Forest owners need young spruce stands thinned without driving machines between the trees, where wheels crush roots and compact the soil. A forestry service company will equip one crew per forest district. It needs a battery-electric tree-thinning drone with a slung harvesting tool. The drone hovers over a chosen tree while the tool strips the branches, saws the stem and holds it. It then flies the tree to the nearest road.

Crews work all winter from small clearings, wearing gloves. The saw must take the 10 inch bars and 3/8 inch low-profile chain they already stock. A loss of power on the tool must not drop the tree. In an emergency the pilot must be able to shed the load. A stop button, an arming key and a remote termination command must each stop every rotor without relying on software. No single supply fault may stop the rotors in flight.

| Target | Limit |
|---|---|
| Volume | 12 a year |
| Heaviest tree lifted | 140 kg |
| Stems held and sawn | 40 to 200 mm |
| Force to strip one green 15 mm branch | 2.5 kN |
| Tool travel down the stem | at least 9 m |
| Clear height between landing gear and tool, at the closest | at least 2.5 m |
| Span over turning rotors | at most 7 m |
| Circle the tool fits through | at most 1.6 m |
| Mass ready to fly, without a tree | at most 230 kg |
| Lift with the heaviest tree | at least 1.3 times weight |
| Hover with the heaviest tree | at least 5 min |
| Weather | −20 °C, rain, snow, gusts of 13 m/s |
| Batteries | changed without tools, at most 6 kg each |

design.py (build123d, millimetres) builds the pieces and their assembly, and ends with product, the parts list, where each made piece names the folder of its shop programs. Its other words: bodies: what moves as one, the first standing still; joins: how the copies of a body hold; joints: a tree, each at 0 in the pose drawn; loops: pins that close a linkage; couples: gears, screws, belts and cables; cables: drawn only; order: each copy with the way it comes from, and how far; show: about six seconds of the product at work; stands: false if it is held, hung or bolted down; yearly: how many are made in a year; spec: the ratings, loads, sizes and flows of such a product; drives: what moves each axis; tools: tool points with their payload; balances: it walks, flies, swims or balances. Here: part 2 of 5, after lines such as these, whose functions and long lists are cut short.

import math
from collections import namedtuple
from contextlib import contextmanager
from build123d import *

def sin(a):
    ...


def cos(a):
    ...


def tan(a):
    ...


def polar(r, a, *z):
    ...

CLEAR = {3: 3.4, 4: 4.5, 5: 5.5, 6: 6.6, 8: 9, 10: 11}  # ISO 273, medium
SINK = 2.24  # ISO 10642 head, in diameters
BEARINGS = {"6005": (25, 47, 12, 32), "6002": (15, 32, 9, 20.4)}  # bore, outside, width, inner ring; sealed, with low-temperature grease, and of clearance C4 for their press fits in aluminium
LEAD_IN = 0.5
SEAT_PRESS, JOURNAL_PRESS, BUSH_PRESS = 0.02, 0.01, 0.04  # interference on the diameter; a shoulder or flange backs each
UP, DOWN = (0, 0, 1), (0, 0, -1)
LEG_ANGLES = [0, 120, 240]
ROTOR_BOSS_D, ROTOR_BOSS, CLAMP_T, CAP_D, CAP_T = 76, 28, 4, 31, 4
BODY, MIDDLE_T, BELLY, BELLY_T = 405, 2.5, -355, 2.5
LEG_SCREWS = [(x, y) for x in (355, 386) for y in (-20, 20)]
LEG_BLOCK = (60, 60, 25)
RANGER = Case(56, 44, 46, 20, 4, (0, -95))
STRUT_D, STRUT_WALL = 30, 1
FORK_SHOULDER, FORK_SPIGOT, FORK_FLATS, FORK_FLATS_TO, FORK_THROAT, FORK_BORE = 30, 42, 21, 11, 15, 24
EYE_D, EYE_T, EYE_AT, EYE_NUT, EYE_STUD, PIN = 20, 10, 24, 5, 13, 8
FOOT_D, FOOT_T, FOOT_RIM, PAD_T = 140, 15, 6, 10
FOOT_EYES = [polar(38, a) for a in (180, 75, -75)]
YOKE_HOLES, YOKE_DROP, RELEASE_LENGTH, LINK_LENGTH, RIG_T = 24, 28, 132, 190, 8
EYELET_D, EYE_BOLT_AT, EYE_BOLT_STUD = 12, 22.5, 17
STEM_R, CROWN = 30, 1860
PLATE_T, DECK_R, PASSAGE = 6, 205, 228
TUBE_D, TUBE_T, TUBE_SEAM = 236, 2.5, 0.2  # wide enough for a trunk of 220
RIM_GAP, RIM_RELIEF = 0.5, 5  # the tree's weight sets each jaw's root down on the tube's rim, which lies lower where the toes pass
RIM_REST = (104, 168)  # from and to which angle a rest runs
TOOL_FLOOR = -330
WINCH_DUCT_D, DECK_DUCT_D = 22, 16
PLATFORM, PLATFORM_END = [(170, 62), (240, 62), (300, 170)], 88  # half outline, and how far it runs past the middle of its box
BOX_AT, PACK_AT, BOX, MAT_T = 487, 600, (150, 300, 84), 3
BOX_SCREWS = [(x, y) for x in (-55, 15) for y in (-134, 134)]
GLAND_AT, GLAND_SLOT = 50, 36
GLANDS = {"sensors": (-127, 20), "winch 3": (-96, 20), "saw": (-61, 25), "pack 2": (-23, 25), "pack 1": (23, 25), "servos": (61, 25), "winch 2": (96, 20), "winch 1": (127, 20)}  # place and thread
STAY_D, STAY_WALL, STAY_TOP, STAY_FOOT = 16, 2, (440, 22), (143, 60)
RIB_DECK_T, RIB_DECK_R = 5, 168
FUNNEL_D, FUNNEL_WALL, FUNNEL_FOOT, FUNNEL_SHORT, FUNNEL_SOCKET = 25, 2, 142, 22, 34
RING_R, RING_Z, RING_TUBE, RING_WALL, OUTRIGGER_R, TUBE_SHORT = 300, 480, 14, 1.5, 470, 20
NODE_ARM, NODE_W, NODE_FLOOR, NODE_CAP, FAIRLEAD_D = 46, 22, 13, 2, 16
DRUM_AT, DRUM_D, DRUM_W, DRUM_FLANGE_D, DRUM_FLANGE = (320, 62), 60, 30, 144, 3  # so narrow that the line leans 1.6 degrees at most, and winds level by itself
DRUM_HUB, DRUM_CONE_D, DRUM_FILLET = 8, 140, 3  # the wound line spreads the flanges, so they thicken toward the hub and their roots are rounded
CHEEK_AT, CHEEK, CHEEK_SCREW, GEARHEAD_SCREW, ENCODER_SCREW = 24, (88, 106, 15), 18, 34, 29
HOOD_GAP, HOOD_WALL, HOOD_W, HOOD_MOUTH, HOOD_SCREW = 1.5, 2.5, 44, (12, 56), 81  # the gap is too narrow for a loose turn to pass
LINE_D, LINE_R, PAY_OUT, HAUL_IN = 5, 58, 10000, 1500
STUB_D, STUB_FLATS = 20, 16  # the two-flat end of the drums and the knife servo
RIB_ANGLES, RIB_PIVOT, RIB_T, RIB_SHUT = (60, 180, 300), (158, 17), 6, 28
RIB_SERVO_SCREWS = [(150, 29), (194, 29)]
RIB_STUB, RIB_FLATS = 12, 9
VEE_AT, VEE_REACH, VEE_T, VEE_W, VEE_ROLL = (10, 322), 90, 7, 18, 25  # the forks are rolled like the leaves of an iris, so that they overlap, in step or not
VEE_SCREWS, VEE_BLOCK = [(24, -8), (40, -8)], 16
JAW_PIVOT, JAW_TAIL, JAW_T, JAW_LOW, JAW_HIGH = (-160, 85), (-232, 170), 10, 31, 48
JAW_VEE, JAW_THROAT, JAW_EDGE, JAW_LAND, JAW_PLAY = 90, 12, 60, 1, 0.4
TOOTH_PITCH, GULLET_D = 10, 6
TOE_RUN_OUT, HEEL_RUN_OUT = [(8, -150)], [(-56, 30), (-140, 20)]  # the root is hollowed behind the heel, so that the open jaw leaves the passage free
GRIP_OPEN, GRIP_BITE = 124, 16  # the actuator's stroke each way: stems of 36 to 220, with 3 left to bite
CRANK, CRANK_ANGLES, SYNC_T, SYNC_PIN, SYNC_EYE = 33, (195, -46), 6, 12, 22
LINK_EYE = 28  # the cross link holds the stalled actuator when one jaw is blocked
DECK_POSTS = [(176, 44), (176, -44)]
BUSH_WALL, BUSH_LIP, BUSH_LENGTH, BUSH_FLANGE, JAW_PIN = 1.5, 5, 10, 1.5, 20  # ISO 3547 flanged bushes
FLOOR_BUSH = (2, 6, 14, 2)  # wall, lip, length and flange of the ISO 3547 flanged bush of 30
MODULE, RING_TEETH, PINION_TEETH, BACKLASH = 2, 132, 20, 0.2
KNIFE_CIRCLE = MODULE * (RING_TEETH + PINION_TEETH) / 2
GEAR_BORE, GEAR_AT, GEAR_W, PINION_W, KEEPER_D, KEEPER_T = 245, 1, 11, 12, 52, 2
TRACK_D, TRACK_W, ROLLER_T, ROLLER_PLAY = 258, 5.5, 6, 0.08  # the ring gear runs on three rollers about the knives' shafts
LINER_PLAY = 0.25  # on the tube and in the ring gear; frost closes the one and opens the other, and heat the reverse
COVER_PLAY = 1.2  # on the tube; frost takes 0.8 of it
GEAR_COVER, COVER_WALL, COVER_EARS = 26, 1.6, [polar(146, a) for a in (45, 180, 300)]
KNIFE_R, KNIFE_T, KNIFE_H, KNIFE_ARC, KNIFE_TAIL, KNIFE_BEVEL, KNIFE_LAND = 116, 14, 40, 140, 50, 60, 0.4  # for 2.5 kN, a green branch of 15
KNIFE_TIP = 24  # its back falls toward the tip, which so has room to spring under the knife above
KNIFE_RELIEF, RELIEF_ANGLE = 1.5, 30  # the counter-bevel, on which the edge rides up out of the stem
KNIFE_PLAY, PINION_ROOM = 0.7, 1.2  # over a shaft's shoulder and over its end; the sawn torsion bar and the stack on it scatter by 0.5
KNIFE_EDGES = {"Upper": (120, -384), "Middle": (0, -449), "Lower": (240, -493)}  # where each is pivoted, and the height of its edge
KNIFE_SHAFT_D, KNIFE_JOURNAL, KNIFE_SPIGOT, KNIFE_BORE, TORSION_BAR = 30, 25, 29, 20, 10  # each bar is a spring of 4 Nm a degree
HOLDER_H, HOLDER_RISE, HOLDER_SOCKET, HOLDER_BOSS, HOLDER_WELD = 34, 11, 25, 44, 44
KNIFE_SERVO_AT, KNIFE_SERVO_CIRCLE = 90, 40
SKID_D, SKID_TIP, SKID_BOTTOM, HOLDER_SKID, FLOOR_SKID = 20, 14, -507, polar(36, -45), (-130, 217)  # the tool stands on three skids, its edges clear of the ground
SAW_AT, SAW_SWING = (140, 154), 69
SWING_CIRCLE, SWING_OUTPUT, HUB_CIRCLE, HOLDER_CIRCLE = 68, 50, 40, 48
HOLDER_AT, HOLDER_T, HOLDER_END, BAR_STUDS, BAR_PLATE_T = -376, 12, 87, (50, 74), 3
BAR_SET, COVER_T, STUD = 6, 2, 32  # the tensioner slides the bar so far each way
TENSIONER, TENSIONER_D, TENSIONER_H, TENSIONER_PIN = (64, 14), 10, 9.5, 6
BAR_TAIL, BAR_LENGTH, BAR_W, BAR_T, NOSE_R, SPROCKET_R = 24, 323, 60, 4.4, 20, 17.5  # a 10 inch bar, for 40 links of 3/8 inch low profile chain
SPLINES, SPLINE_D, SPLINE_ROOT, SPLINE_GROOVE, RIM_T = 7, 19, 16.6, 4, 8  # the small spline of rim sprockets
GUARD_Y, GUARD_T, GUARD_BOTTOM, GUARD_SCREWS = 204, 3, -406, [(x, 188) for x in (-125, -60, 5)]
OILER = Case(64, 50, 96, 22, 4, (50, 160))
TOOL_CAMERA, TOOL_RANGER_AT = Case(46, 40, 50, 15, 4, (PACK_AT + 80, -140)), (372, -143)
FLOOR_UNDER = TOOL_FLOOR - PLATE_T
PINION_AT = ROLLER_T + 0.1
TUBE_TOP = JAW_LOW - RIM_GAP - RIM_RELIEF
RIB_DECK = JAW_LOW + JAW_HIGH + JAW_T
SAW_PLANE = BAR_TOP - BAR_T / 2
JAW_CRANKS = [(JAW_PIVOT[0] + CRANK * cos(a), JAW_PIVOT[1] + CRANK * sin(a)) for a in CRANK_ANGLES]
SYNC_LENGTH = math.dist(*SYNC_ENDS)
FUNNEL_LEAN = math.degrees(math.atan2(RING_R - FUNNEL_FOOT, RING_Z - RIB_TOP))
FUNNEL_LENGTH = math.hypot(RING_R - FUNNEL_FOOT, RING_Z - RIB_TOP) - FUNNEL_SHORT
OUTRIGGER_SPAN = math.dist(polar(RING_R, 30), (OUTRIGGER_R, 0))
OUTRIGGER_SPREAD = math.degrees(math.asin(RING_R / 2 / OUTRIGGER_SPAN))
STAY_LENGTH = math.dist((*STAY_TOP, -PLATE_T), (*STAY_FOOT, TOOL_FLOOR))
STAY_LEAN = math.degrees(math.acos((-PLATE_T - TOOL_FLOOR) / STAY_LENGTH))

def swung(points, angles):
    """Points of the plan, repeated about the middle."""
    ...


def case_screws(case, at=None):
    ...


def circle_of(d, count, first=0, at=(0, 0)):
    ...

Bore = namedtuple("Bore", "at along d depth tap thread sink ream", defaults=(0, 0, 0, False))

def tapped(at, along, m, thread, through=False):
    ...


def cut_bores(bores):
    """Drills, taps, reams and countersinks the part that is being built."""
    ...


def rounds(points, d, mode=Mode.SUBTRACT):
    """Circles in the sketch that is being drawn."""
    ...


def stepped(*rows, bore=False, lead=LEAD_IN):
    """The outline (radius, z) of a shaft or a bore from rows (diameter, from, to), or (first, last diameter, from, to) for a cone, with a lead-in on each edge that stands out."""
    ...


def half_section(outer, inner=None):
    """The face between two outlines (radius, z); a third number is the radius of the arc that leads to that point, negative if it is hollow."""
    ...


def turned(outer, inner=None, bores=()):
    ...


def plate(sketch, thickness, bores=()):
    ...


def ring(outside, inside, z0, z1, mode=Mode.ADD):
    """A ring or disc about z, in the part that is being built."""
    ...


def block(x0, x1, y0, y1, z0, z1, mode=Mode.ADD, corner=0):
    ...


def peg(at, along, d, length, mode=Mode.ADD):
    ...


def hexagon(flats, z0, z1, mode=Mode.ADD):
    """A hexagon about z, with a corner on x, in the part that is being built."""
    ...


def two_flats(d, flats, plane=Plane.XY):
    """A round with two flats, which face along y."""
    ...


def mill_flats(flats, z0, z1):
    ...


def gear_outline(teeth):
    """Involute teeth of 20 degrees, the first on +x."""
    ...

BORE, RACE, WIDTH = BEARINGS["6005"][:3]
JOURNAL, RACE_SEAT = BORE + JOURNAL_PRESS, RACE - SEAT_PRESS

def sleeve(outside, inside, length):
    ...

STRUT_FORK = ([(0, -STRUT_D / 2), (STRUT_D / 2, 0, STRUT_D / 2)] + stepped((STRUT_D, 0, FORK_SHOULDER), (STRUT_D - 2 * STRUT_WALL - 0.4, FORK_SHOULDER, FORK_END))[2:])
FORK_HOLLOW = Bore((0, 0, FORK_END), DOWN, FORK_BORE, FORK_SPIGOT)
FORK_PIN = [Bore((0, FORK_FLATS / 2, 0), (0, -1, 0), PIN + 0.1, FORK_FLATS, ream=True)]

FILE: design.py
def make_strut_fork():
    with BuildPart() as part:
        revolve(half_section(STRUT_FORK), Axis.Z)
        mill_flats(FORK_FLATS, -STRUT_D, FORK_FLATS_TO)
        block(-STRUT_D, STRUT_D, -EYE_T / 2 - 0.1, EYE_T / 2 + 0.1, -STRUT_D, FORK_THROAT, Mode.SUBTRACT)
        cut_bores([FORK_HOLLOW] + FORK_PIN)
    return part.part


def tube(d, wall, length, mitres=(0, 0)):
    """A tube along z; each end is cut at its mitre, which rises toward +x."""
    with BuildPart() as part:
        ring(d, d - 2 * wall, -d * any(mitres), length + d * any(mitres))
        for z, mitre, keep in ((0, mitres[0], Keep.TOP), (length, mitres[1], Keep.BOTTOM)) if any(mitres) else ():
            split(bisect_by=Plane((0, 0, z), z_dir=(-sin(mitre), 0, cos(mitre))), keep=keep)
    return part.part


def make_tip_strut():
    return tube(STRUT_D, STRUT_WALL, STRUT_LENGTHS["Tip strut"])


def make_body_strut():
    return tube(STRUT_D, STRUT_WALL, STRUT_LENGTHS["Body strut"])


FOOT = [(FOOT_D / 2 - 1, -FOOT_T), (FOOT_D / 2, 1 - FOOT_T), (FOOT_D / 2, FOOT_RIM - FOOT_T), (52, 0)]
FOOT_BORES = [tapped((*p, 0), DOWN, 10, FOOT_T, through=True) for p in FOOT_EYES]


def make_foot():
    return turned(FOOT, None, FOOT_BORES)


def make_foot_pad():
    with BuildSketch() as sketch:
        Circle(FOOT_D / 2 - 2)
        Circle(20, mode=Mode.SUBTRACT)
    return plate(sketch.sketch, PAD_T)


LEG_BLOCK_BORES = [Bore((*p, 0), DOWN, CLEAR[5], LEG_BLOCK[2]) for p in LEG_SCREWS] + [tapped((BODY, 0, -LEG_BLOCK[2] / 2), (-1, 0, 0), 10, EYE_STUD + 2.5)]


def make_leg_block():
    length, width, height = LEG_BLOCK
    with BuildPart() as part:
        block(BODY - length, BODY, -width / 2, width / 2, -height, 0)
        cut_bores(LEG_BLOCK_BORES)
    return part.part


def make_yoke():
    eyes = [(-YOKE_HOLES, 0), (YOKE_HOLES, 0), (0, -YOKE_DROP)]
    with BuildSketch() as sketch:
        Polygon(*eyes[::-1], align=None)
        offset(amount=14)
        rounds(eyes[:2], EYELET_D + 0.2)
        rounds(eyes[2:], PIN + 0.4)
    return plate(sketch.sketch, RIG_T)


def make_line_link():
    with BuildSketch() as sketch:
        SlotCenterToCenter(LINK_LENGTH, 26)
        rounds([(-LINK_LENGTH / 2, 0)], PIN + 0.4)
        rounds([(LINK_LENGTH / 2, 0)], EYELET_D + 0.2)
    return plate(sketch.sketch, RIG_T)


def make_eyelet():
    """Its bore is rounded for the line."""
    return turned([(EYELET_D / 2, -1), (EYELET_D / 2, RIG_T), (8, RIG_T), (8, RIG_T + 1.5)], [(5.5, -1), (4, 1), (3.5, RIG_T / 2), (4, RIG_T - 0.5), (6.5, RIG_T + 1.5)])


def make_eye_bolt():
    """M10; the ring swivels on its screw, so it lies in the plane of the pull. Its axis is x."""
    with BuildPart() as part:
        revolve(half_section(stepped((10, -EYE_BOLT_STUD, 0), (25, 0, 4), (25, 14, 4, 8))), Axis.Z)
        with Locations((0, 0, EYE_BOLT_AT)):
            Torus(17.5, 5, rotation=(0, 90, 0))
    return part.part


RELEASE_CLEVIS = 22


def make_line_release():
    """A load cell with its own cell and radio; the lower clevis drops away on command."""
    with BuildPart() as part:
        block(-RELEASE_CLEVIS / 2, RELEASE_CLEVIS / 2, -13, 13, -RELEASE_LENGTH - 12, 12, corner=3)
        with Locations((0, 0, -RELEASE_LENGTH / 2)):
            case = Box(76, 70, RELEASE_LENGTH - 36, mode=Mode.PRIVATE)
        add(fillet_all(case, 12))
        for z0, z1 in ((-16, 12), (-RELEASE_LENGTH - 12, 16 - RELEASE_LENGTH)):
            block(-RIG_T / 2 - 0.2, RIG_T / 2 + 0.2, -20, 20, z0, z1, Mode.SUBTRACT)
        cut_bores([Bore((RELEASE_CLEVIS / 2, 0, z), (-1, 0, 0), PIN + 0.2, RELEASE_CLEVIS) for z in (0, -RELEASE_LENGTH)])
    return part.part


def fillet_all(shape, radius):
    return shape.solid().fillet(radius, shape.edges())


# ================================================================ tool frame
RIM_RESTS = [(1, JAW_LOW - RIM_GAP), (-1, JAW_HIGH - RIM_GAP)]  # the side and the height of the rest under each jaw


def make_stem_tube():
    """Its seam lies on +x."""
    with BuildPart() as part:
        ring(TUBE_D, TUBE_D - 2 * TUBE_T, TOOL_FLOOR, TUBE_TOP)
        for side, top in RIM_RESTS:
            with BuildSketch(Plane.XY.offset(TUBE_TOP)):
                Polygon((0, 0), *[polar(TUBE_D, side * a) for a in RIM_REST[::side]], align=None)
                Circle(TUBE_D / 2, mode=Mode.INTERSECT)
                Circle(TUBE_D / 2 - TUBE_T, mode=Mode.SUBTRACT)
            extrude(amount=top - TUBE_TOP, dir=UP)
        block(0, TUBE_D, -TUBE_SEAM / 2, TUBE_SEAM / 2, TOOL_FLOOR, TUBE_TOP, Mode.SUBTRACT)  # the seam, welded shut
    return part.part


KNIFE_PIVOTS = swung([(KNIFE_CIRCLE, 0)], LEG_ANGLES)
KNIFE_SERVO = polar(KNIFE_CIRCLE, KNIFE_SERVO_AT)
KNIFE_SERVO_SCREWS = circle_of(KNIFE_SERVO_CIRCLE, 4, 45, KNIFE_SERVO)
JAW_PIVOTS = [JAW_PIVOT, (JAW_PIVOT[0], -JAW_PIVOT[1])]
CHEEK_SCREWS = [(DRUM_AT[0] + x, side * (CHEEK_AT + CHEEK[2] / 2)) for side in (-1, 1) for x in (-CHEEK_SCREW, CHEEK_SCREW)]
CAMERA_SCREWS = [(TOOL_CAMERA.at[0], TOOL_CAMERA.at[1] + y) for y in (-TOOL_CAMERA.screw, TOOL_CAMERA.screw)]
WINCH_DUCT, DECK_DUCT, OIL_DUCT = (385, 141), polar(190, 40), (85, 205)
HOOD_SCREWS = [(DRUM_AT[0] + x, 0) for x in (-HOOD_SCREW, HOOD_SCREW)]
DECK_SEATS, FLOOR_SEATS = [[Bore((*p, PLATE_T), DOWN, d + 2 * wall, PLATE_T, ream=True) for p in KNIFE_PIVOTS] for d, wall in ((KNIFE_JOURNAL, BUSH_WALL), (KNIFE_SHAFT_D, FLOOR_BUSH[0]))]
MAIN_DECK_BORES = [Bore((*p, PLATE_T), DOWN, CLEAR[5], PLATE_T, sink=5 * SINK) for p in KNIFE_SERVO_SCREWS] + [tapped((*p, PLATE_T), DOWN, 4, PLATE_T, through=True) for p in COVER_EARS]


def platform_outline(box_at):
    half = PLATFORM + [(box_at + PLATFORM_END, PLATFORM[-1][1])]
    with BuildSketch() as sketch:
        Polygon(*[(x, -y) for x, y in half], *half[::-1], align=None)
        fillet([v for v in sketch.vertices() if v.X > DECK_R], 14)
        with Locations((box_at + (GLAND_AT - 24) / 2, 0)):
            RectangleRounded(GLAND_AT + 24, 220, 12, mode=Mode.SUBTRACT)
        with Locations((box_at + GLAND_AT, 0)):
            SlotCenterToCenter(GLANDS["winch 1"][0] - GLANDS["sensors"][0], GLAND_SLOT, rotation=90, mode=Mode.SUBTRACT)
        with Locations((DRUM_AT[0], 0)):
            RectangleRounded(DRUM_FLANGE_D - 10, HOOD_W - 2, 6, mode=Mode.SUBTRACT)
        with Locations((DRUM_AT[0] + 20, -83), (DRUM_AT[0] + 20, 83)):
            RectangleRounded(110, 54, 12, mode=Mode.SUBTRACT)
        if box_at == PACK_AT:
            with Locations((465, -98), (465, 98)):
                RectangleRounded(110, 104, 12, mode=Mode.SUBTRACT)
            with Locations((515, 0)):
                RectangleRounded(80, 50, 12, mode=Mode.SUBTRACT)
        rounds(HOOD_SCREWS, CLEAR[4])
        rounds([WINCH_DUCT], WINCH_DUCT_D)
        rounds(CHEEK_SCREWS + [(box_at + x, y) for x, y in BOX_SCREWS], CLEAR[6])
    return sketch.sketch


def make_main_deck():
    platforms = [Rot(0, 0, angle) * platform_outline(at) for angle, at in zip(LEG_ANGLES, (BOX_AT, PACK_AT, PACK_AT))]
    with BuildSketch() as sketch:
        Circle(DECK_R)
        add(platforms)
        Circle(TUBE_D / 2 + 0.15, mode=Mode.SUBTRACT)
        rounds(JAW_PIVOTS + DECK_POSTS, CLEAR[8])
        rounds([KNIFE_SERVO], 24)
        rounds([DECK_DUCT], DECK_DUCT_D)
        rounds(swung(CAMERA_SCREWS, [240]) + case_screws(RANGER, TOOL_RANGER_AT), CLEAR[4])
    return plate(sketch.sketch, PLATE_T, DECK_SEATS + MAIN_DECK_BORES)


SWING_SCREWS = circle_of(SWING_CIRCLE, 4, 0, SAW_AT)
FLOOR_BORES = [Bore((*p, PLATE_T), DOWN, CLEAR[5], PLATE_T) for p in GUARD_SCREWS]


def make_tool_floor():
    with BuildSketch() as sketch:
        Circle(TUBE_D / 2 + 16)
        with PolarLocations(140, 3):
            RectangleRounded(70, 156, 18)
        with Locations((150, 100)):
            Rectangle(50, 100)
        rounds([SAW_AT], 92, Mode.ADD)
        with Locations((-6, 152)):
            RectangleRounded(280, 104, 12)
        for x, y in (FLOOR_SKID, OIL_DUCT):
            SlotCenterPoint((x, y - 30), (x, y), 34)
        Circle(PASSAGE / 2, mode=Mode.SUBTRACT)
        rounds([SAW_AT], SWING_OUTPUT + 4)
        rounds(SWING_SCREWS, CLEAR[5])
        rounds(case_screws(OILER), CLEAR[4])
        rounds([OIL_DUCT], DECK_DUCT_D)
        rounds([FLOOR_SKID], CLEAR[8])
    return plate(sketch.sketch, PLATE_T, FLOOR_SEATS + FLOOR_BORES)


def skid_sizes(top):
    """The outline and the thread of a skid under a face at that height; a branch glances off its cone."""
    length = top - SKID_BOTTOM
    return stepped((6, SKID_D, -length, SKID_TIP - length), (SKID_D, SKID_TIP - length, 0)), tapped((0, 0, 0), DOWN, 8, 14)


SKID_TOPS = {"Long skid": FLOOR_UNDER, "Middle skid": KNIFE_EDGES["Middle"][1] + HOLDER_RISE, "Short skid": KNIFE_EDGES["Lower"][1] + HOLDER_RISE}


def skid(name):
    outline, thread = skid_sizes(SKID_TOPS[name])
    return turned(outline, None, [thread])


def make_long_skid():
    return skid("Long skid")


def make_middle_skid():
    return skid("Middle skid")


def make_short_skid():
    return skid("Short skid")


def make_stay():
    return tube(STAY_D, STAY_WALL, STAY_LENGTH, (STAY_LEAN, STAY_LEAN))


def make_rib_deck():
    with BuildSketch() as sketch:
        Circle(RIB_DECK_R)
        for angle in RIB_ANGLES:
            with PolarLocations(170, 1, angle), Locations((0, 20)):
                RectangleRounded(76, 76, 10)
        for x, y in JAW_PIVOTS + DECK_POSTS:
            SlotCenterPoint((0.9 * x, 0.9 * y), (x, y), 36)
        Circle(PASSAGE / 2, mode=Mode.SUBTRACT)
        rounds(JAW_PIVOTS + DECK_POSTS, CLEAR[8])
        rounds(swung(RIB_SERVO_SCREWS, RIB_ANGLES), CLEAR[5])
    return plate(sketch.sketch, RIB_DECK_T)


DECK_POST = sleeve(16, 8.5, RIB_DECK)


def make_deck_post():
    return turned(*DECK_POST)


def make_funnel_strut():
    return tube(FUNNEL_D, FUNNEL_WALL, FUNNEL_LENGTH, (FUNNEL_LEAN, 0))


def make_ring_tube():
    return tube(RING_TUBE, RING_WALL, RING_R - 2 * TUBE_SHORT)


def make_outrigger():
    return tube(RING_TUBE, RING_WALL, OUTRIGGER_SPAN - 2 * TUBE_SHORT)


# A node has x pointing away from the stem, and an open groove for each tube.
RING_NODE_WAYS, TIP_NODE_WAYS = (120, -120, -30 - OUTRIGGER_SPREAD), (180 - OUTRIGGER_SPREAD, OUTRIGGER_SPREAD - 180)
NODE_TOP, TIP_SCREW = RING_TUBE / 2 + 0.1, (-30, 0)


def node_outline(ways):
    with BuildSketch() as sketch:
        Polygon(*[p for a in sorted(w % 360 for w in ways) for p in swung([(NODE_ARM, -NODE_W / 2), (NODE_ARM, NODE_W / 2)], [a])], *[p for p in ((8, -17), (17, 0), (8, 17)) if len(ways) == 2 or p[1] >= 0], align=None)
        fillet(sketch.vertices(), 3)
    return sketch.sketch


def node_grooves(ways):
    for a in ways:
        with BuildSketch(Plane(polar(TUBE_SHORT - 0.5, a, 0), x_dir=UP, z_dir=polar(1, a, 0))) as groove:
            SlotCenterPoint((10, 0), (20, 0), RING_TUBE + 0.4)
        extrude(groove.sketch, NODE_ARM, mode=Mode.SUBTRACT)


def ring_node(hand):
    down = Vector(-sin(FUNNEL_LEAN), 0, -cos(FUNNEL_LEAN))
    with BuildPart() as part:
        extrude(Pos(0, 0, -NODE_FLOOR) * node_outline(RING_NODE_WAYS), NODE_FLOOR + NODE_TOP, dir=UP)
        peg(down * 6, down, FUNNEL_D + 7, FUNNEL_SHORT + FUNNEL_SOCKET - 6)
        cut_bores([Bore(down * (FUNNEL_SHORT + FUNNEL_SOCKET), -down, FUNNEL_D + 0.4, FUNNEL_SOCKET, sink=FUNNEL_D + 2), Bore((0, 0, NODE_TOP), DOWN, 3.4, 14)])
        node_grooves(RING_NODE_WAYS)
        if hand < 0:
            mirror(about=Plane.XZ, mode=Mode.REPLACE)
    return part.part


def make_left_ring_node():
    return ring_node(1)


def make_right_ring_node():
    return ring_node(-1)


def make_ring_node_cap():
    with BuildSketch() as sketch:
        add(node_outline(RING_NODE_WAYS))
        Circle(CLEAR[4] / 2, mode=Mode.SUBTRACT)
    return plate(sketch.sketch, NODE_CAP)


def make_tip_node():
    with BuildPart() as part:
        extrude(Pos(0, 0, -NODE_FLOOR) * node_outline(TIP_NODE_WAYS), NODE_FLOOR + NODE_TOP, dir=UP)
        cut_bores([Bore((0, 0, NODE_TOP), DOWN, FAIRLEAD_D + 0.3, NODE_FLOOR + NODE_TOP - 3), Bore((0, 0, 0), DOWN, FAIRLEAD_D - 3, NODE_FLOOR), Bore((*TIP_SCREW, NODE_TOP), DOWN, 3.4, 14)])
        node_grooves(TIP_NODE_WAYS)
    return part.part


LINE_MOUTH = [Bore((0, 0, NODE_CAP), DOWN, FAIRLEAD_D - 2, NODE_CAP, sink=FAIRLEAD_D + 1)]  # flared, so that a leaning line runs on the ceramic alone


def make_tip_node_cap():
    with BuildSketch() as sketch:
        add(node_outline(TIP_NODE_WAYS))
        rounds([TIP_SCREW], CLEAR[4])
    return plate(sketch.sketch, NODE_CAP, LINE_MOUTH)


def make_fairlead():
    length = NODE_FLOOR + NODE_TOP - 3
    return turned(stepped((FAIRLEAD_D, 0, length)), [(6.5, 0), (4.5, 3), (4, length / 2), (4.5, length - 3), (6.5, length)])


# ================================================================ winch: the drum's axis is z, and the gearhead lies toward +z
JOURNAL_END, TONGUE = CHEEK_AT + WIDTH, 26
DRUM_RIM, DRUM_BACK = DRUM_W / 2 + DRUM_FLANGE, DRUM_W / 2 + DRUM_HUB
BARREL = [(DRUM_D / 2 + DRUM_FILLET, -DRUM_W / 2), (DRUM_D / 2, DRUM_FILLET - DRUM_W / 2, -DRUM_FILLET), (DRUM_D / 2, DRUM_W / 2 - DRUM_FILLET), (DRUM_D / 2 + DRUM_FILLET, DRUM_W / 2, -DRUM_FILLET)]
DRUM = (stepped((JOURNAL, -JOURNAL_END, -CHEEK_AT), (CAP_D, -CHEEK_AT, -DRUM_BACK), (CAP_D, DRUM_CONE_D, -DRUM_BACK, -DRUM_RIM), (DRUM_FLANGE_D, -DRUM_RIM, -DRUM_W / 2)) + BARREL
        + stepped((DRUM_FLANGE_D, DRUM_W / 2, DRUM_RIM), (DRUM_CONE_D, CAP_D, DRUM_RIM, DRUM_BACK), (CAP_D, DRUM_BACK, CHEEK_AT), (JOURNAL, CHEEK_AT, JOURNAL_END), (STUB_D - 0.05, JOURNAL_END, JOURNAL_END + TONGUE)))
DRUM_BORES = [Bore((DRUM_D / 2, 0, 8 - DRUM_W / 2), (-1, 0, 0), 6, DRUM_D), Bore((0, 0, -JOURNAL_END), UP, 8.1, 3)]  # the line's end is knotted through the first; the second takes the encoder's magnet


def make_drum():
    with BuildPart() as part:
        revolve(half_section(DRUM), Axis.Z)
        mill_flats(STUB_FLATS - 0.05, JOURNAL_END + 4, JOURNAL_END + TONGUE)
        cut_bores(DRUM_BORES)
    return part.part


def make_line_coil():
    """Seven layers of line on the drum, 12 m; the flanges have room for an eighth and a ninth."""
    turns = int(DRUM_W / LINE_D)
    crest = [(LINE_R + LINE_D / 2 - 1.5 * (k % 2 == 0), (k / 2 - turns / 2) * LINE_D) for k in range(2 * turns + 1)]
    return turned(crest, [p[:2] for p in BARREL])


def make_drum_hood():
    """Keeps slack turns between the flanges; the line leaves by its mouth."""
    inside = DRUM_FLANGE_D / 2 + HOOD_GAP
    with BuildPart() as part:
        with BuildSketch() as section:
            for radius, mode in ((inside + HOOD_WALL, Mode.ADD), (inside, Mode.SUBTRACT)):
                with Locations((0, -DRUM_AT[1])):
                    SlotCenterToCenter(2 * DRUM_AT[1], 2 * radius, rotation=90, mode=mode)
            with Locations((0, -DRUM_AT[1])):
                Rectangle(2 * DRUM_FLANGE_D, 2 * DRUM_FLANGE_D, align=(Align.CENTER, Align.MAX), mode=Mode.SUBTRACT)
            with Locations(*[(x, 7 - DRUM_AT[1]) for x in (-HOOD_SCREW, HOOD_SCREW)]):
                Rectangle(12, 14)
        extrude(section.sketch, HOOD_W / 2, both=True)
        with BuildSketch() as mouth:
            Polygon((0, 0), *[polar(DRUM_FLANGE_D, a) for a in HOOD_MOUTH], align=None)
        extrude(mouth.sketch, DRUM_W / 2, both=True, mode=Mode.SUBTRACT)
        cut_bores([Bore((x, -DRUM_AT[1], 0), (0, 1, 0), 3.4, 12) for x in (-HOOD_SCREW, HOOD_SCREW)])
    return part.part


ENCODER_SCREWS = [(-ENCODER_SCREW, 0), (ENCODER_SCREW, 0)]


def make_drum_encoder():
    """Reads the drum itself, so it counts on while the clutch slips."""
    with BuildPart() as part:
        block(-ENCODER_SCREW - 6, ENCODER_SCREW + 6, -9, 9, 0, 3, corner=6)
        ring(46, 0, 0, 16)
        peg((0, 0, 9), (0, 1, 0), 10, 30)  # plug
        cut_bores([Bore((*p, 3), DOWN, CLEAR[4], 3) for p in ENCODER_SCREWS])
    return part.part


GEARHEAD_SCREWS = [(x, y) for x in (-GEARHEAD_SCREW, GEARHEAD_SCREW) for y in (-GEARHEAD_SCREW, GEARHEAD_SCREW)]
CHEEK_FACE_BORES = [tapped((*p, CHEEK[2]), DOWN, m, CHEEK[2], through=True) for points, m in ((GEARHEAD_SCREWS, 6), (ENCODER_SCREWS, 4)) for p in points]
CHEEK_FOOT_BORES = [tapped((x, -DRUM_AT[1], CHEEK[2] / 2), (0, 1, 0), 6, 16) for x in (-CHEEK_SCREW, CHEEK_SCREW)]


def cheek_outline():
    with BuildSketch() as sketch:
        with Locations((0, CHEEK[1] / 2 - DRUM_AT[1])):
            Rectangle(*CHEEK[:2])
        fillet(sketch.vertices().group_by(Axis.Y)[-1], 10)
    return sketch.sketch


def make_winch_cheek():
    with BuildPart() as part:
        extrude(cheek_outline(), CHEEK[2])
        cut_bores([Bore((0, 0, 0), UP, RACE_SEAT, WIDTH, sink=RACE + 2 * LEAD_IN), Bore((0, 0, 0), UP, RACE - 5, CHEEK[2])] + CHEEK_FACE_BORES + CHEEK_FOOT_BORES)
    return part.part


GEARHEAD_AT, WINCH_MOTOR_AT, WINCH_MOTOR = CHEEK_AT + CHEEK[2], 141, 200


def make_winch_servo():
    """Planetary and bevel stages, with a slipping clutch on the output; the motor, with its brake and driver, stands upright."""
    with BuildPart() as part:
        block(-42, 42, -42, 42, GEARHEAD_AT, GEARHEAD_AT + 8, corner=7)
        ring(76, 0, GEARHEAD_AT + 8, WINCH_MOTOR_AT - 29)
        ring(60, 0, WINCH_MOTOR_AT - 29, WINCH_MOTOR_AT + 29)
        peg((0, 0, WINCH_MOTOR_AT), (0, -1, 0), 50, 45)
        peg((0, -45, WINCH_MOTOR_AT), (0, -1, 0), 57, WINCH_MOTOR - 85)
        peg((0, 40 - WINCH_MOTOR, WINCH_MOTOR_AT), (0, -1, 0), 52, 40)
        peg((0, -60, WINCH_MOTOR_AT), (1, 0, 0), 16, 38)  # plug
        ring(32.2, 0, GEARHEAD_AT, GEARHEAD_AT + 30.2, Mode.SUBTRACT)
        cut_bores([Bore((*p, GEARHEAD_AT), UP, CLEAR[6], 8) for p in GEARHEAD_SCREWS])
    return part.part


def make_winch_output():
    with BuildPart() as part:
        ring(32, 0, GEARHEAD_AT + 1.5, GEARHEAD_AT + 30)
        extrude(two_flats(STUB_D, STUB_FLATS, Plane.XY.offset(GEARHEAD_AT)), TONGUE, mode=Mode.SUBTRACT)
    return part.part


# ================================================================ treetop ribs: x points outward, y up, and the pivot is the origin
VEE_PLANE = Plane((*VEE_AT, 0), x_dir=polar(1, -RIB_SHUT, 0), z_dir=polar(1, 90 - RIB_SHUT, 0))  # level when the rib is shut


def on_vee(x, z):
    return tuple(VEE_PLANE.from_local_coords((x, 0, z)))[:2]


def make_rib():
    near, far = VEE_SCREWS[0][0] - 8, VEE_SCREWS[1][0] + 8
    with BuildSketch() as sketch:
        with BuildLine():
            ThreePointArc((15, 0), (52, 160), on_vee(far, -30))
            Polyline(on_vee(far, -30), on_vee(far, 0), on_vee(near, 0), on_vee(near, -30))
            ThreePointArc(on_vee(near, -30), (26, 160), (-13, 7))
            Line((-13, 7), (15, 0))
        make_face()
        Circle(15)
        add(two_flats(RIB_STUB + 0.2, RIB_FLATS + 0.2), mode=Mode.SUBTRACT)
        rounds([on_vee(*p) for p in VEE_SCREWS], CLEAR[4])
    return plate(sketch.sketch, RIB_T)


def make_rib_fork():
    """A vee of 120 degrees; the three sweep the whole passage and close on its axis. The origin is the apex, and x points outward."""
    tip, (near, low), (far, _) = VEE_REACH * tan(30), *VEE_SCREWS
    with BuildPart() as part:
        with BuildSketch(Plane.XY.rotated((VEE_ROLL, 0, 0))) as vee:
            half = [(0, 0), (-tip, VEE_REACH / cos(VEE_ROLL)), (VEE_W / 2 - tip, VEE_REACH / cos(VEE_ROLL) + 4), (VEE_W * 1.5, 0)]
            Polygon(*[(x, -y) for x, y in half[:-1]], *half[:0:-1], align=None)
            fillet([v for v in vee.vertices() if v.X < -1], 3)
        extrude(vee.sketch, VEE_T / 2, both=True)
        block(near - 14, far + 8, -VEE_BLOCK / 2, VEE_BLOCK / 2, low - 8, 6, corner=3)
        block(near - 8.3, far + 8, -RIB_T / 2 - 0.15, RIB_T / 2 + 0.15, low - 8, 0.2, Mode.SUBTRACT)
        cut_bores([Bore((x, VEE_BLOCK / 2, z), (0, -1, 0), CLEAR[4], VEE_BLOCK) for x, z in VEE_SCREWS])
    return part.part


RIB_SERVO_BORES = [Bore((x - RIB_PIVOT[0], -RIB_PIVOT[1], -y), (0, 1, 0), 5, 8) for x, y in RIB_SERVO_SCREWS]

def make_rib_servo():
    with BuildPart() as part:
        block(-18, 46, -RIB_PIVOT[1], RIB_PIVOT[1], -53, -5, corner=4)
        block(4, 42, -13, 13, -58, -53, corner=4)
        peg((46, 0, -42), (1, 0, 0), 12, 8)  # plug
        ring(18.2, 0, -13.2, -5, Mode.SUBTRACT)
        cut_bores(RIB_SERVO_BORES)
    return part.part


def make_rib_output():
    with BuildPart() as part:
        ring(18, 0, -13, -RIB_T / 2)
        extrude(two_flats(RIB_STUB, RIB_FLATS, Plane.XY.offset(-RIB_T / 2)), RIB_T - 0.3)
        cut_bores([Bore((0, 0, RIB_T / 2), DOWN, 6, 13)])
    return part.part


# ================================================================ grip
JAW_BORES = [Bore((*p, JAW_T), DOWN, d, JAW_T, ream=True) for p, d in [(JAW_PIVOT, JAW_PIN + 2 * BUSH_WALL), (JAW_TAIL, 10.1)] + [(p, SYNC_PIN) for p in JAW_CRANKS]]
JAW_WAY = 90 - math.degrees(math.atan2(JAW_PIVOT[1], -JAW_PIVOT[0]))  # the way in which the vee leaves the stem
JAW_BEVEL, TOE, HEEL = (JAW_T - JAW_LAND) / 2, -1, 1


def flank(radius, side):
    """The point of the toe's or the heel's flank that touches a stem of this radius on the tool's axis."""
    opened = math.degrees((radius - STEM_R) / sin(JAW_VEE / 2) / math.hypot(*JAW_PIVOT))
    return Vector(JAW_PIVOT) + (Vector(polar(radius, JAW_WAY + side * (90 - JAW_VEE / 2))) - Vector(JAW_PIVOT)).rotate(Axis.Z, -opened)


def jaw_edge():
    """The vee, drawn on past the toe and the heel. Its flanks are curved so that every stem is seated on the axis."""
    apex = Vector(polar(STEM_R / sin(JAW_VEE / 2), JAW_WAY))
    with BuildLine() as edge:
        for side, beyond in ((TOE, TOE_RUN_OUT), (HEEL, HEEL_RUN_OUT)):
            throat = Line(apex, flank(STEM_R, side))
            curve = TangentArc(throat @ 1, flank(PASSAGE / 2, side), tangent=throat % 1)
            for point in beyond:
                curve = TangentArc(curve @ 1, point, tangent=curve % 1)
        fillet(edge.vertices().sort_by_distance(apex)[0], JAW_THROAT)
    return Wire(edge.edges())


def jaw_vee():
    """The room inside the vee."""
    edge = jaw_edge()
    return Sketch([Face(Wire([*edge.edges(), Edge.make_line(edge @ 1, edge @ 0)]))])


def gullets():
    """A tooth stands where each flank meets the stem."""
    edge, places = jaw_edge(), []
    for side, count in ((TOE, 12), (HEEL, 3)):
        start = edge.param_at_point(flank(STEM_R, side)) * edge.length
        way = math.copysign(1, edge.param_at_point(flank(PASSAGE / 2, side)) * edge.length - start)
        places += [edge @ ((start + way * TOOTH_PITCH * (k - 0.5)) / edge.length) for k in range(count + 1)]
    return places


def jaw_outline():
    (x, y), tip = JAW_TAIL, flank(PASSAGE / 2, TOE)
    with BuildSketch() as sketch:
        with BuildLine():
            Polyline((-140, 42), (-80, 26), (0, -60), tip - Vector(6, 0), tip + Vector(13, -2))
            ThreePointArc(tip + Vector(13, -2), (58, -40), (50, 34))
            ThreePointArc((50, 34), (36, 56), (12, 67))
            Polyline((12, 67), (-105, 80), (-140, 106), (-152, y + 5), (x, y + 13), (x, y - 13), (-188, y - 21), (-186, 100), (-186, 68), (-140, 42))
        make_face()
        rounds([JAW_TAIL], 26, Mode.ADD)
        rounds(JAW_CRANKS[:1], SYNC_EYE, Mode.ADD)
        add(jaw_vee(), mode=Mode.SUBTRACT)
        rounds(gullets(), GULLET_D)
    return sketch.sketch


def make_jaw():
    """Both flanks are toothed and ground to an edge that sinks through the bark, so that the stem hangs on end grain."""
    with BuildPart() as part:
        extrude(jaw_outline(), JAW_T, dir=UP)
        bevel = extrude(Pos(0, 0, JAW_T - JAW_BEVEL) * jaw_vee(), JAW_BEVEL + 0.2, dir=UP, taper=JAW_EDGE / 2 - 90, mode=Mode.SUBTRACT)
        mirror(bevel, Plane.XY.offset(JAW_T / 2), mode=Mode.SUBTRACT)
        cut_bores(JAW_BORES)
    return part.part


POST_SHOULDER = JAW_LOW - BUSH_FLANGE - 0.1
JAW_POST = stepped((JAW_PIN + 8, 0, POST_SHOULDER), (JAW_PIN - 0.05, POST_SHOULDER, RIB_DECK)), stepped((8.5, 0, RIB_DECK), bore=True)
JAW_SLEEVE = sleeve(JAW_PIN + 8, JAW_PIN + 0.1, RIB_DECK - JAW_LOW - JAW_T - JAW_PLAY)
TAIL_SPACER = sleeve(20, 10.2, JAW_HIGH - JAW_LOW)
LINK_ROOM = JAW_HIGH - JAW_LOW - JAW_T  # the cross link lies between the jaws' planes, so its pins work in shear
LINK_PIN = stepped((SYNC_PIN + 0.04, 0.5 - JAW_T, 0), (SYNC_PIN + 2, 0, LINK_ROOM), (SYNC_EYE - 2, LINK_ROOM, LINK_ROOM + 3))


def make_jaw_post():
    return turned(*JAW_POST)


def make_jaw_sleeve():
    return turned(*JAW_SLEEVE)


def make_tail_spacer():
    return turned(*TAIL_SPACER)


def make_link_pin():
    return turned(LINK_PIN)


SYNC_BORES = [Bore((x, 0, SYNC_T), DOWN, SYNC_PIN + 2.1, SYNC_T, ream=True) for x in (0, SYNC_LENGTH)]


def make_cross_link():
    with BuildSketch() as sketch:
        with Locations((SYNC_LENGTH / 2, 0)):
            Rectangle(SYNC_LENGTH, 18)
        rounds([(0, 0), (SYNC_LENGTH, 0)], LINK_EYE, Mode.ADD)
    return plate(sketch.sketch, SYNC_T, SYNC_BORES)


GRIP_GAP, GRIP_FORK, GRIP_SPAN = JAW_HIGH + JAW_T - JAW_LOW + 0.8, 40, 2 * JAW_TAIL[1]


def actuator_fork(y, way):
    y0, y1 = sorted((y, y + way * 24))
    block(-12, 12, y0, y1, -GRIP_FORK / 2, GRIP_FORK / 2)
    peg((0, y, -GRIP_FORK / 2), UP, 24, GRIP_FORK)
    block(-13, 13, y - 18, y + 18, -GRIP_GAP / 2, GRIP_GAP / 2, Mode.SUBTRACT)
    cut_bores([Bore((0, y, GRIP_FORK / 2), DOWN, 10.05, GRIP_FORK)])


def make_grip_actuator():
    """A self-locking screw with its motor folded back beside it."""
    with BuildPart() as part:
        actuator_fork(0, 1)
        block(-64, 16, 24, 52, -22, 22, corner=5)
        peg((0, 52, 0), (0, 1, 0), 32, GRIP_SPAN - GRIP_OPEN - 78)
        peg((-41, 52, 0), (0, 1, 0), 42, 100)
        peg((-41, 38, 22), UP, 12, 8)  # plug
        peg((0, 32, 0), (0, 1, 0), 20.2, GRIP_SPAN, Mode.SUBTRACT)
    return part.part


def make_grip_rod():
    with BuildPart() as part:
        actuator_fork(GRIP_SPAN, -1)
        peg((0, 34 + GRIP_OPEN, 0), (0, 1, 0), 20, GRIP_SPAN - 58 - GRIP_OPEN)
    return part.part


def make_clevis_pin():
    return turned(stepped((10, -GRIP_FORK - 5, -GRIP_FORK - 1.15), (8, -GRIP_FORK - 1.15, -GRIP_FORK - 0.1), (10, -GRIP_FORK - 0.1, 0), (16, 0, 4), lead=0.3))


# ================================================================ knives
RING_GEAR_BLANK = stepped((TRACK_D, 0, TRACK_W), (MODULE * (RING_TEETH + 2), TRACK_W, TRACK_W + GEAR_W), lead=0), stepped((GEAR_BORE, 0, TRACK_W + GEAR_W), bore=True)
PINION_BLANK = stepped((MODULE * (PINION_TEETH + 2), 0, PINION_W), lead=0)
PINION_HUB = 10
KNIFE_PINION_BLANK = stepped((KNIFE_BORE - 0.1, -PINION_HUB, 0))[:-2] + [(KNIFE_BORE / 2 - 0.05, 0)] + PINION_BLANK
GEAR_LINER = stepped((GEAR_BORE + 8, 0, GEAR_AT), (GEAR_BORE - LINER_PLAY, GEAR_AT, GEAR_AT + GEAR_W), lead=0.3), stepped((TUBE_D + LINER_PLAY, 0, GEAR_AT + GEAR_W), bore=True, lead=0.3)  # it floats, bears the gear's weight, and keeps the slender ring round under the drive's force
ROLLER = sleeve(2 * (KNIFE_CIRCLE - ROLLER_PLAY) - TRACK_D, KNIFE_JOURNAL + 2 * BUSH_WALL + 0.1, ROLLER_T)


def make_ring_gear():
    with BuildPart() as part:
        extrude(Pos(0, 0, TRACK_W) * gear_outline(RING_TEETH), GEAR_W, dir=UP)
        ring(TRACK_D, 0, 0, TRACK_W)
        revolve(half_section(RING_GEAR_BLANK[1]), Axis.Z, mode=Mode.SUBTRACT)
    return part.part


def make_gear_liner():
    return turned(*GEAR_LINER)


def make_gear_roller():
    return turned(*ROLLER)


def make_pinion():
    with BuildPart() as part:
        extrude(gear_outline(PINION_TEETH), PINION_W, dir=UP)
        extrude(two_flats(STUB_D + 0.1, STUB_FLATS + 0.1), PINION_W, mode=Mode.SUBTRACT)
    return part.part


def make_knife_pinion():
    """Its hub turns in the knife's shaft, and it drives the knife through the torsion bar alone."""
    with BuildPart() as part:
        extrude(gear_outline(PINION_TEETH), PINION_W, dir=UP)
        revolve(half_section(KNIFE_PINION_BLANK[:3]), Axis.Z)
        hexagon(TORSION_BAR + 0.1, -PINION_HUB, PINION_W, Mode.SUBTRACT)
    return part.part


def make_gear_keeper():
    """Thin, so that its screw stays clear of the cover when the cut lifts the knife."""
    with BuildSketch() as sketch:
        Circle(KEEPER_D / 2)
        Circle(CLEAR[5] / 2, mode=Mode.SUBTRACT)
    return plate(sketch.sketch, KEEPER_T)


def make_gear_cover():
    """Keeps bark, needles and snow out of the teeth."""
    with BuildPart() as part:
        for wall, mode in ((COVER_WALL, Mode.ADD), (0, Mode.SUBTRACT)):
            with BuildSketch() as outline:
                Circle(MODULE * (RING_TEETH + 2) / 2 + 2 + wall)
                rounds(KNIFE_PIVOTS + [KNIFE_SERVO], KEEPER_D + 3 + 2 * wall, Mode.ADD)
            extrude(outline.sketch, GEAR_COVER - COVER_WALL + wall, dir=UP, mode=mode)
            if wall:
                with BuildSketch() as ears:
                    for x, y in COVER_EARS:
                        SlotCenterPoint((0.95 * x, 0.95 * y), (x, y), 14)
                    rounds(COVER_EARS, CLEAR[4])
                extrude(ears.sketch, 3, dir=UP)
        ring(TUBE_D + COVER_PLAY, 0, 0, GEAR_COVER, Mode.SUBTRACT)
    return part.part


SHAFT_SHOULDER, SHAFT_TOP, BAR_END = -PLATE_T - BUSH_FLANGE - KNIFE_PLAY, PINION_AT - PINION_ROOM, PINION_AT + PINION_W


def knife_shaft_sizes(level):
    """The outline and the bore of a shaft; its shoulder takes the cut's thrust, under the deck's bush."""
    bottom = KNIFE_EDGES[level][1] + HOLDER_RISE + HOLDER_H - HOLDER_SOCKET
    return stepped((KNIFE_SPIGOT, bottom, bottom + HOLDER_SOCKET + 1), (KNIFE_SHAFT_D, bottom + HOLDER_SOCKET + 1, SHAFT_SHOULDER), (KNIFE_JOURNAL, SHAFT_SHOULDER, SHAFT_TOP)), stepped((KNIFE_BORE, bottom, SHAFT_TOP), bore=True)


def make_upper_knife_shaft():
    return turned(*knife_shaft_sizes("Upper"))


def make_middle_knife_shaft():
    return turned(*knife_shaft_sizes("Middle"))


def make_lower_knife_shaft():
    return turned(*knife_shaft_sizes("Lower"))


def torsion_bar_threads(level):
    return [tapped((0, 0, KNIFE_EDGES[level][1] + HOLDER_RISE), UP, 5, 12), tapped((0, 0, BAR_END), DOWN, 5, 12)]


def torsion_bar(level):
    """Lets each knife ride over a swelling by itself: 10 mm add 110 N to its press."""
    with BuildPart() as part:
        hexagon(TORSION_BAR, KNIFE_EDGES[level][1] + HOLDER_RISE, BAR_END)
        cut_bores(torsion_bar_threads(level))
    return part.part


def make_upper_torsion_bar():
    return torsion_bar("Upper")


def make_middle_torsion_bar():
    return torsion_bar("Middle")


def make_lower_torsion_bar():
    return torsion_bar("Lower")


HOLDER_FACE, HOLDER_SEAT = KNIFE_R + KNIFE_T - KNIFE_CIRCLE, KNIFE_SPIGOT - 0.04
HOLDER_SKID_BORE = Bore((*HOLDER_SKID, HOLDER_H), DOWN, CLEAR[8], HOLDER_H)


def knife_holder_outline():
    (x, y), boss = HOLDER_SKID, HOLDER_BOSS / 2
    with BuildSketch() as sketch:
        Polygon((HOLDER_FACE, 0), (HOLDER_FACE, -HOLDER_WELD), (-12, -HOLDER_WELD), (x + 11, y - 11), (x + 11, y + 5), (boss - 3, boss), (-17, boss), align=None)
        fillet([v for v in sketch.vertices() if v.X > -20], 11)
    return sketch.sketch


def make_knife_holder():
    with BuildPart() as part:
        extrude(knife_holder_outline(), HOLDER_H, dir=UP)
        cut_bores([Bore((0, 0, HOLDER_H), DOWN, HOLDER_SEAT, HOLDER_SOCKET, sink=KNIFE_SPIGOT + 2 * LEAD_IN), HOLDER_SKID_BORE])
        hexagon(TORSION_BAR + 0.1, 0, HOLDER_H, Mode.SUBTRACT)
    return part.part


BEVEL_TOP, RELIEF_TOP = (KNIFE_T - KNIFE_RELIEF - KNIFE_LAND) * tan(KNIFE_BEVEL), KNIFE_RELIEF / tan(RELIEF_ANGLE)


def make_knife():
    """A rolled band about the stem's axis, as it lies when open; its inner face runs on the bark, and the edge stands just clear of it."""
    edge, fall = KNIFE_R + KNIFE_RELIEF, (KNIFE_H - KNIFE_TIP) / KNIFE_ARC
    with BuildPart() as part:
        with BuildSketch(Plane.XZ) as section:
            Polygon((edge, 0), (edge + KNIFE_LAND, 0), (KNIFE_R + KNIFE_T, BEVEL_TOP), (KNIFE_R + KNIFE_T, KNIFE_H), (KNIFE_R, KNIFE_H), (KNIFE_R, RELIEF_TOP), align=None)
        revolve(axis=Axis.Z, revolution_arc=KNIFE_ARC)
        with BuildLine() as back:  # straight in the blank; it starts half a turn before the root
            Helix(360 * fall, (180 + KNIFE_ARC + 10) * fall, KNIFE_R, center=(0, 0, KNIFE_H + 180 * fall), direction=DOWN, lefthand=True)
        with BuildSketch(Plane.XZ), Locations((-KNIFE_R, KNIFE_H + 180 * fall)):
            Rectangle(4 * KNIFE_T, KNIFE_H, align=(Align.CENTER, Align.MIN))
        sweep(path=back.line, is_frenet=True, mode=Mode.SUBTRACT)
        extrude(section.sketch, KNIFE_TAIL, dir=(0, -1, 0))
    return part.part


KNIFE_SERVO_BORES = [Bore((*p, 0), DOWN, 5, 12) for p in circle_of(KNIFE_SERVO_CIRCLE, 4, 45)]


def make_knife_servo():
    with BuildPart() as part:
        revolve(half_section(stepped((46, -176, -146), (50, -146, -66), (52, -66, 0), lead=1)), Axis.Z)
        peg((0, 0, -176), DOWN, 14, 10)  # plug
        ring(22.2, 0, -15.2, 0, Mode.SUBTRACT)
        cut_bores(KNIFE_SERVO_BORES)
    return part.part


SERVO_STUB_TOP = PLATE_T + PINION_AT + PINION_W - 0.3


def make_knife_output():
    with BuildPart() as part:
        ring(22, 0, -15, PLATE_T + PINION_AT)
        extrude(two_flats(STUB_D, STUB_FLATS, Plane.XY.offset(PLATE_T)), SERVO_STUB_TOP - PLATE_T)
        cut_bores([Bore((0, 0, SERVO_STUB_TOP), DOWN, 5, 13)])
    return part.part


# ================================================================ saw: heights are the tool's
SWING_TOP, SWING_FACE, SAW_MOTOR_TOP = TOOL_FLOOR + 62, FLOOR_UNDER - 2, TOOL_FLOOR + 168
SAW_MOTOR_SCREWS = [(x, y) for x in (-34, 34) for y in (-34, 34)]
SWING_BORES = [Bore((*p, TOOL_FLOOR), UP, 5, 12) for p in circle_of(SWING_CIRCLE, 4)] + [Bore((*p, SWING_TOP), DOWN, 5, 8) for p in SAW_MOTOR_SCREWS]
HUB_SCREWS, HOLDER_SCREWS = circle_of(HUB_CIRCLE, 4, 45), circle_of(HOLDER_CIRCLE, 4)
OUTPUT_BORES = [Bore((*p, SWING_FACE), UP, 4, 10) for p in HUB_SCREWS]
SAW_BORE, SAW_RACE, SAW_WIDTH, SAW_INNER = BEARINGS["6002"]


def make_swing_servo():
    with BuildPart() as part:
        ring(80, 0, TOOL_FLOOR, SWING_TOP - 8)
        block(-41, 41, -41, 41, SWING_TOP - 8, SWING_TOP, corner=8)
        peg((0, 0, TOOL_FLOOR + 30), (0, -1, 0), 14, 50)  # plug
        ring(SWING_OUTPUT + 0.2, 0, TOOL_FLOOR, TOOL_FLOOR + 16.2, Mode.SUBTRACT)
        ring(24, 0, TOOL_FLOOR, SWING_TOP, Mode.SUBTRACT)
        cut_bores(SWING_BORES)
    return part.part


def make_swing_output():
    return turned(stepped((SWING_OUTPUT, SWING_FACE, TOOL_FLOOR + 16)), stepped((28, SWING_FACE, SWING_FACE + 3), (24, SWING_FACE + 3, TOOL_FLOOR + 16), bore=True), OUTPUT_BORES)


def make_saw_motor():
    with BuildPart() as part:
        block(-41, 41, -41, 41, SWING_TOP, SWING_TOP + 6, corner=8)
        ring(78, 0, SWING_TOP + 6, SAW_MOTOR_TOP)
        for z in range(18, 90, 12):
            ring(80, 72, SWING_TOP + z, SWING_TOP + z + 6, Mode.SUBTRACT)
        peg((0, 0, SAW_MOTOR_TOP), UP, 20, 12)  # plug
        ring(26.2, 0, SWING_TOP, SWING_TOP + 30.2, Mode.SUBTRACT)
        ring(34.2, 0, SWING_TOP + 7.9, SWING_TOP + 30.2, Mode.SUBTRACT)
        cut_bores([Bore((*p, SWING_TOP), UP, CLEAR[5], 6) for p in SAW_MOTOR_SCREWS])
    return part.part


SAW_STUB, SAW_FLATS = 14, 11


def make_saw_rotor():
    with BuildPart() as part:
        ring(26, 0, SWING_TOP + 1, SWING_TOP + 30)
        ring(34, 0, SWING_TOP + 8, SWING_TOP + 30)  # held by the motor's own bearings
        extrude(two_flats(SAW_STUB + 0.1, SAW_FLATS + 0.1, Plane.XY.offset(SWING_TOP)), 24, mode=Mode.SUBTRACT)
    return part.part


SWING_HUB = (stepped((60, HOLDER_AT, HOLDER_AT + 10), (30, HOLDER_AT + 10, SWING_FACE - 6), (SWING_OUTPUT, SWING_FACE - 6, SWING_FACE), (27.95, SWING_FACE, SWING_FACE + 2.5)), stepped((24, HOLDER_AT, SWING_FACE + 2.5), bore=True))
SWING_HUB_BORES = ([Bore((*p, SWING_FACE), DOWN, CLEAR[4], 6) for p in HUB_SCREWS] + [Bore((*p, HOLDER_AT), UP, 8, 10) for p in HUB_SCREWS]  # the wide ones let the driver through
                   + [tapped((*p, HOLDER_AT), UP, 5, 10, through=True) for p in HOLDER_SCREWS])


def make_swing_hub():
    return turned(*SWING_HUB, SWING_HUB_BORES)


OIL_HOLE = (62, -20)
BAR_HOLDER_BORES = [Bore((*p, 0), UP, CLEAR[5], HOLDER_T, sink=5 * SINK) for p in HOLDER_SCREWS] + [tapped((x, 0, 0), UP, 8, HOLDER_T, through=True) for x in BAR_STUDS] + [tapped((*OIL_HOLE, 0), UP, 5, HOLDER_T, through=True)]


TENSIONER_AXIS = (TENSIONER[1], TENSIONER_H / 2 + 0.5)
TENSIONER_BORE = [Bore((HOLDER_END, *TENSIONER_AXIS), (-1, 0, 0), CLEAR[5], 44)]


def tensioner_slot(width):
    with BuildSketch() as sketch, Locations(TENSIONER):
        SlotCenterToCenter(2 * BAR_SET, width)
    return sketch.sketch


def bar_holder_outline():
    with BuildSketch() as sketch:
        Circle(33)
        with Locations((HOLDER_END / 2, 0)):
            RectangleRounded(HOLDER_END, 50, 6)
        fillet([v for v in sketch.vertices() if 15 < v.X < 30], 10)
    return sketch.sketch


def make_bar_holder():
    with BuildPart() as part:
        extrude(bar_holder_outline(), HOLDER_T)
        cut_bores([Bore((0, 0, HOLDER_T), DOWN, SAW_RACE - SEAT_PRESS, SAW_WIDTH, sink=SAW_RACE + 2 * LEAD_IN), Bore((0, 0, HOLDER_T), DOWN, SAW_RACE - 5, HOLDER_T)] + BAR_HOLDER_BORES + TENSIONER_BORE)
        extrude(tensioner_slot(TENSIONER_D + 0.3), TENSIONER_H + 0.5, dir=UP, mode=Mode.SUBTRACT)
    return part.part


TENSION_NUT = stepped((TENSIONER_PIN, -BAR_PLATE_T - BAR_T - 0.5, 0.25), (TENSIONER_D, 0.25, TENSIONER_H + 0.25), lead=0.3)
TENSION_THREAD = [tapped((TENSIONER_D / 2, 0, TENSIONER_AXIS[1]), (-1, 0, 0), 5, TENSIONER_D, through=True)]


def make_tension_nut():
    """A screw from the holder's front draws it forward, and its pin takes the bar along."""
    return turned(TENSION_NUT, None, TENSION_THREAD)


def make_bar_plate():
    with BuildSketch() as sketch:
        Polygon((31, -21), (HOLDER_END, -27), (HOLDER_END, 27), (31, 21), align=None)
        fillet(sketch.vertices(), 4)
        rounds([(x, 0) for x in BAR_STUDS], CLEAR[8])
        with Locations(OIL_HOLE):
            SlotOverall(2 * BAR_SET - 2, 3.2, mode=Mode.SUBTRACT)
        add(tensioner_slot(TENSIONER_PIN + 0.6), mode=Mode.SUBTRACT)
    return plate(sketch.sketch, BAR_PLATE_T)


def make_sprocket_cover():
    """It leaves a slit too narrow for a finger, through which the chips fall, and catches a thrown chain."""
    with BuildSketch() as sketch:
        add(bar_holder_outline())
        Circle(12, mode=Mode.SUBTRACT)
        rounds([(x, 0) for x in BAR_STUDS], CLEAR[8])
    return plate(sketch.sketch, COVER_T)


def make_oil_fitting():
    """A swivelling elbow; the hose leaves toward -x."""
    with BuildPart() as part:
        revolve(half_section(stepped((5, -5, 0), (8, 0, 14), lead=0.3), [(1, -5), (1, 10), (0, 10), (0, 14)]), Axis.Z)
        peg((-2, 0, 9), (-1, 0, 0), 7, 11)
        peg((0, 0, 9), (-1, 0, 0), 4, 13, Mode.SUBTRACT)
    return part.part


SPROCKET_TOP, SPROCKET_BOTTOM, SPLINE_TOP = HOLDER_AT - SAW_WIDTH, SAW_PLANE - RIM_T / 2 - 0.3, SAW_PLANE + RIM_T / 2 + 0.3
HUB_STUB, HUB_FLATS = 12, 10
# The motor's end slides in the rotor with 2 to spare below its flats and 4 above its tip, so the lower bearing alone locates the shaft
SAW_SHAFT = stepped((HUB_STUB, SPROCKET_BOTTOM + 0.3, SPROCKET_TOP + 0.5), (SAW_BORE + JOURNAL_PRESS, SPROCKET_TOP + 0.5, HOLDER_AT), (STUB_D, HOLDER_AT, SWING_TOP - 4), (SAW_STUB, SWING_TOP - 4, SWING_TOP + 20))
SAW_SHAFT_THREAD = tapped((0, 0, SPROCKET_BOTTOM + 0.3), UP, 6, 13)
SAW_SHAFT_FLATS = [(HUB_FLATS, SPROCKET_BOTTOM, SPROCKET_TOP + 0.5), (SAW_FLATS, SWING_TOP - 1, SWING_TOP + 20)]


def make_saw_shaft():
    with BuildPart() as part:
        revolve(half_section(SAW_SHAFT), Axis.Z)
        for flats in SAW_SHAFT_FLATS:
            mill_flats(*flats)
        cut_bores([SAW_SHAFT_THREAD])
    return part.part


def spline_outline(play=0):
    with BuildSketch() as sketch:
        Circle(SPLINE_D / 2 + play)
        rounds(circle_of(SPLINE_ROOT + SPLINE_GROOVE, SPLINES), SPLINE_GROOVE - 2 * play)
    return sketch.sketch


SPROCKET_HUB = stepped((SAW_INNER - 0.4, SPROCKET_BOTTOM, SPROCKET_TOP), lead=0.3)


def make_sprocket_hub():
    """It clamps the bearing's inner ring, and the rim floats on its splines."""
    with BuildPart() as part:
        revolve(half_section([(SPROCKET_HUB[1][0], SPLINE_TOP), *SPROCKET_HUB[2:]]), Axis.Z)
        extrude(Pos(0, 0, SPROCKET_BOTTOM) * spline_outline(), SPLINE_TOP - SPROCKET_BOTTOM, dir=UP)
        extrude(two_flats(HUB_STUB + 0.1, HUB_FLATS + 0.1, Plane.XY.offset(SPROCKET_BOTTOM)), SPROCKET_TOP - SPROCKET_BOTTOM, mode=Mode.SUBTRACT)
    return part.part


def make_sprocket():
    """Seven-tooth rim for 3/8 inch low profile chain; the pockets for the drive links are one groove"""
    with BuildPart() as part:
        ring(2 * SPROCKET_R, 0, -RIM_T / 2, RIM_T / 2)
        ring(2 * SPROCKET_R + 1, 2 * SPROCKET_R - 8, -0.8, 0.8, Mode.SUBTRACT)
        extrude(spline_outline(0.1), RIM_T, both=True, mode=Mode.SUBTRACT)
    return part.part


NOSE_AT = BAR_LENGTH - NOSE_R
BAR_BELLY = [(0, SPROCKET_R), (110, BAR_W / 2), (NOSE_AT, NOSE_R)]


def chain_path(grow):
    """The face inside the line that the chain runs on, grown by so much."""
    (_, tail), (x, belly), (_, nose) = [(x, y + grow) for x, y in BAR_BELLY]
    with BuildSketch() as sketch:
        with BuildLine():
            for side in (1, -1):
                ThreePointArc((0, side * tail), (x, side * belly), (NOSE_AT, side * nose))
            ThreePointArc((0, tail), (-tail, 0), (0, -tail))
            ThreePointArc((NOSE_AT, nose), (NOSE_AT + nose, 0), (NOSE_AT, -nose))
        make_face()
    return sketch.sketch
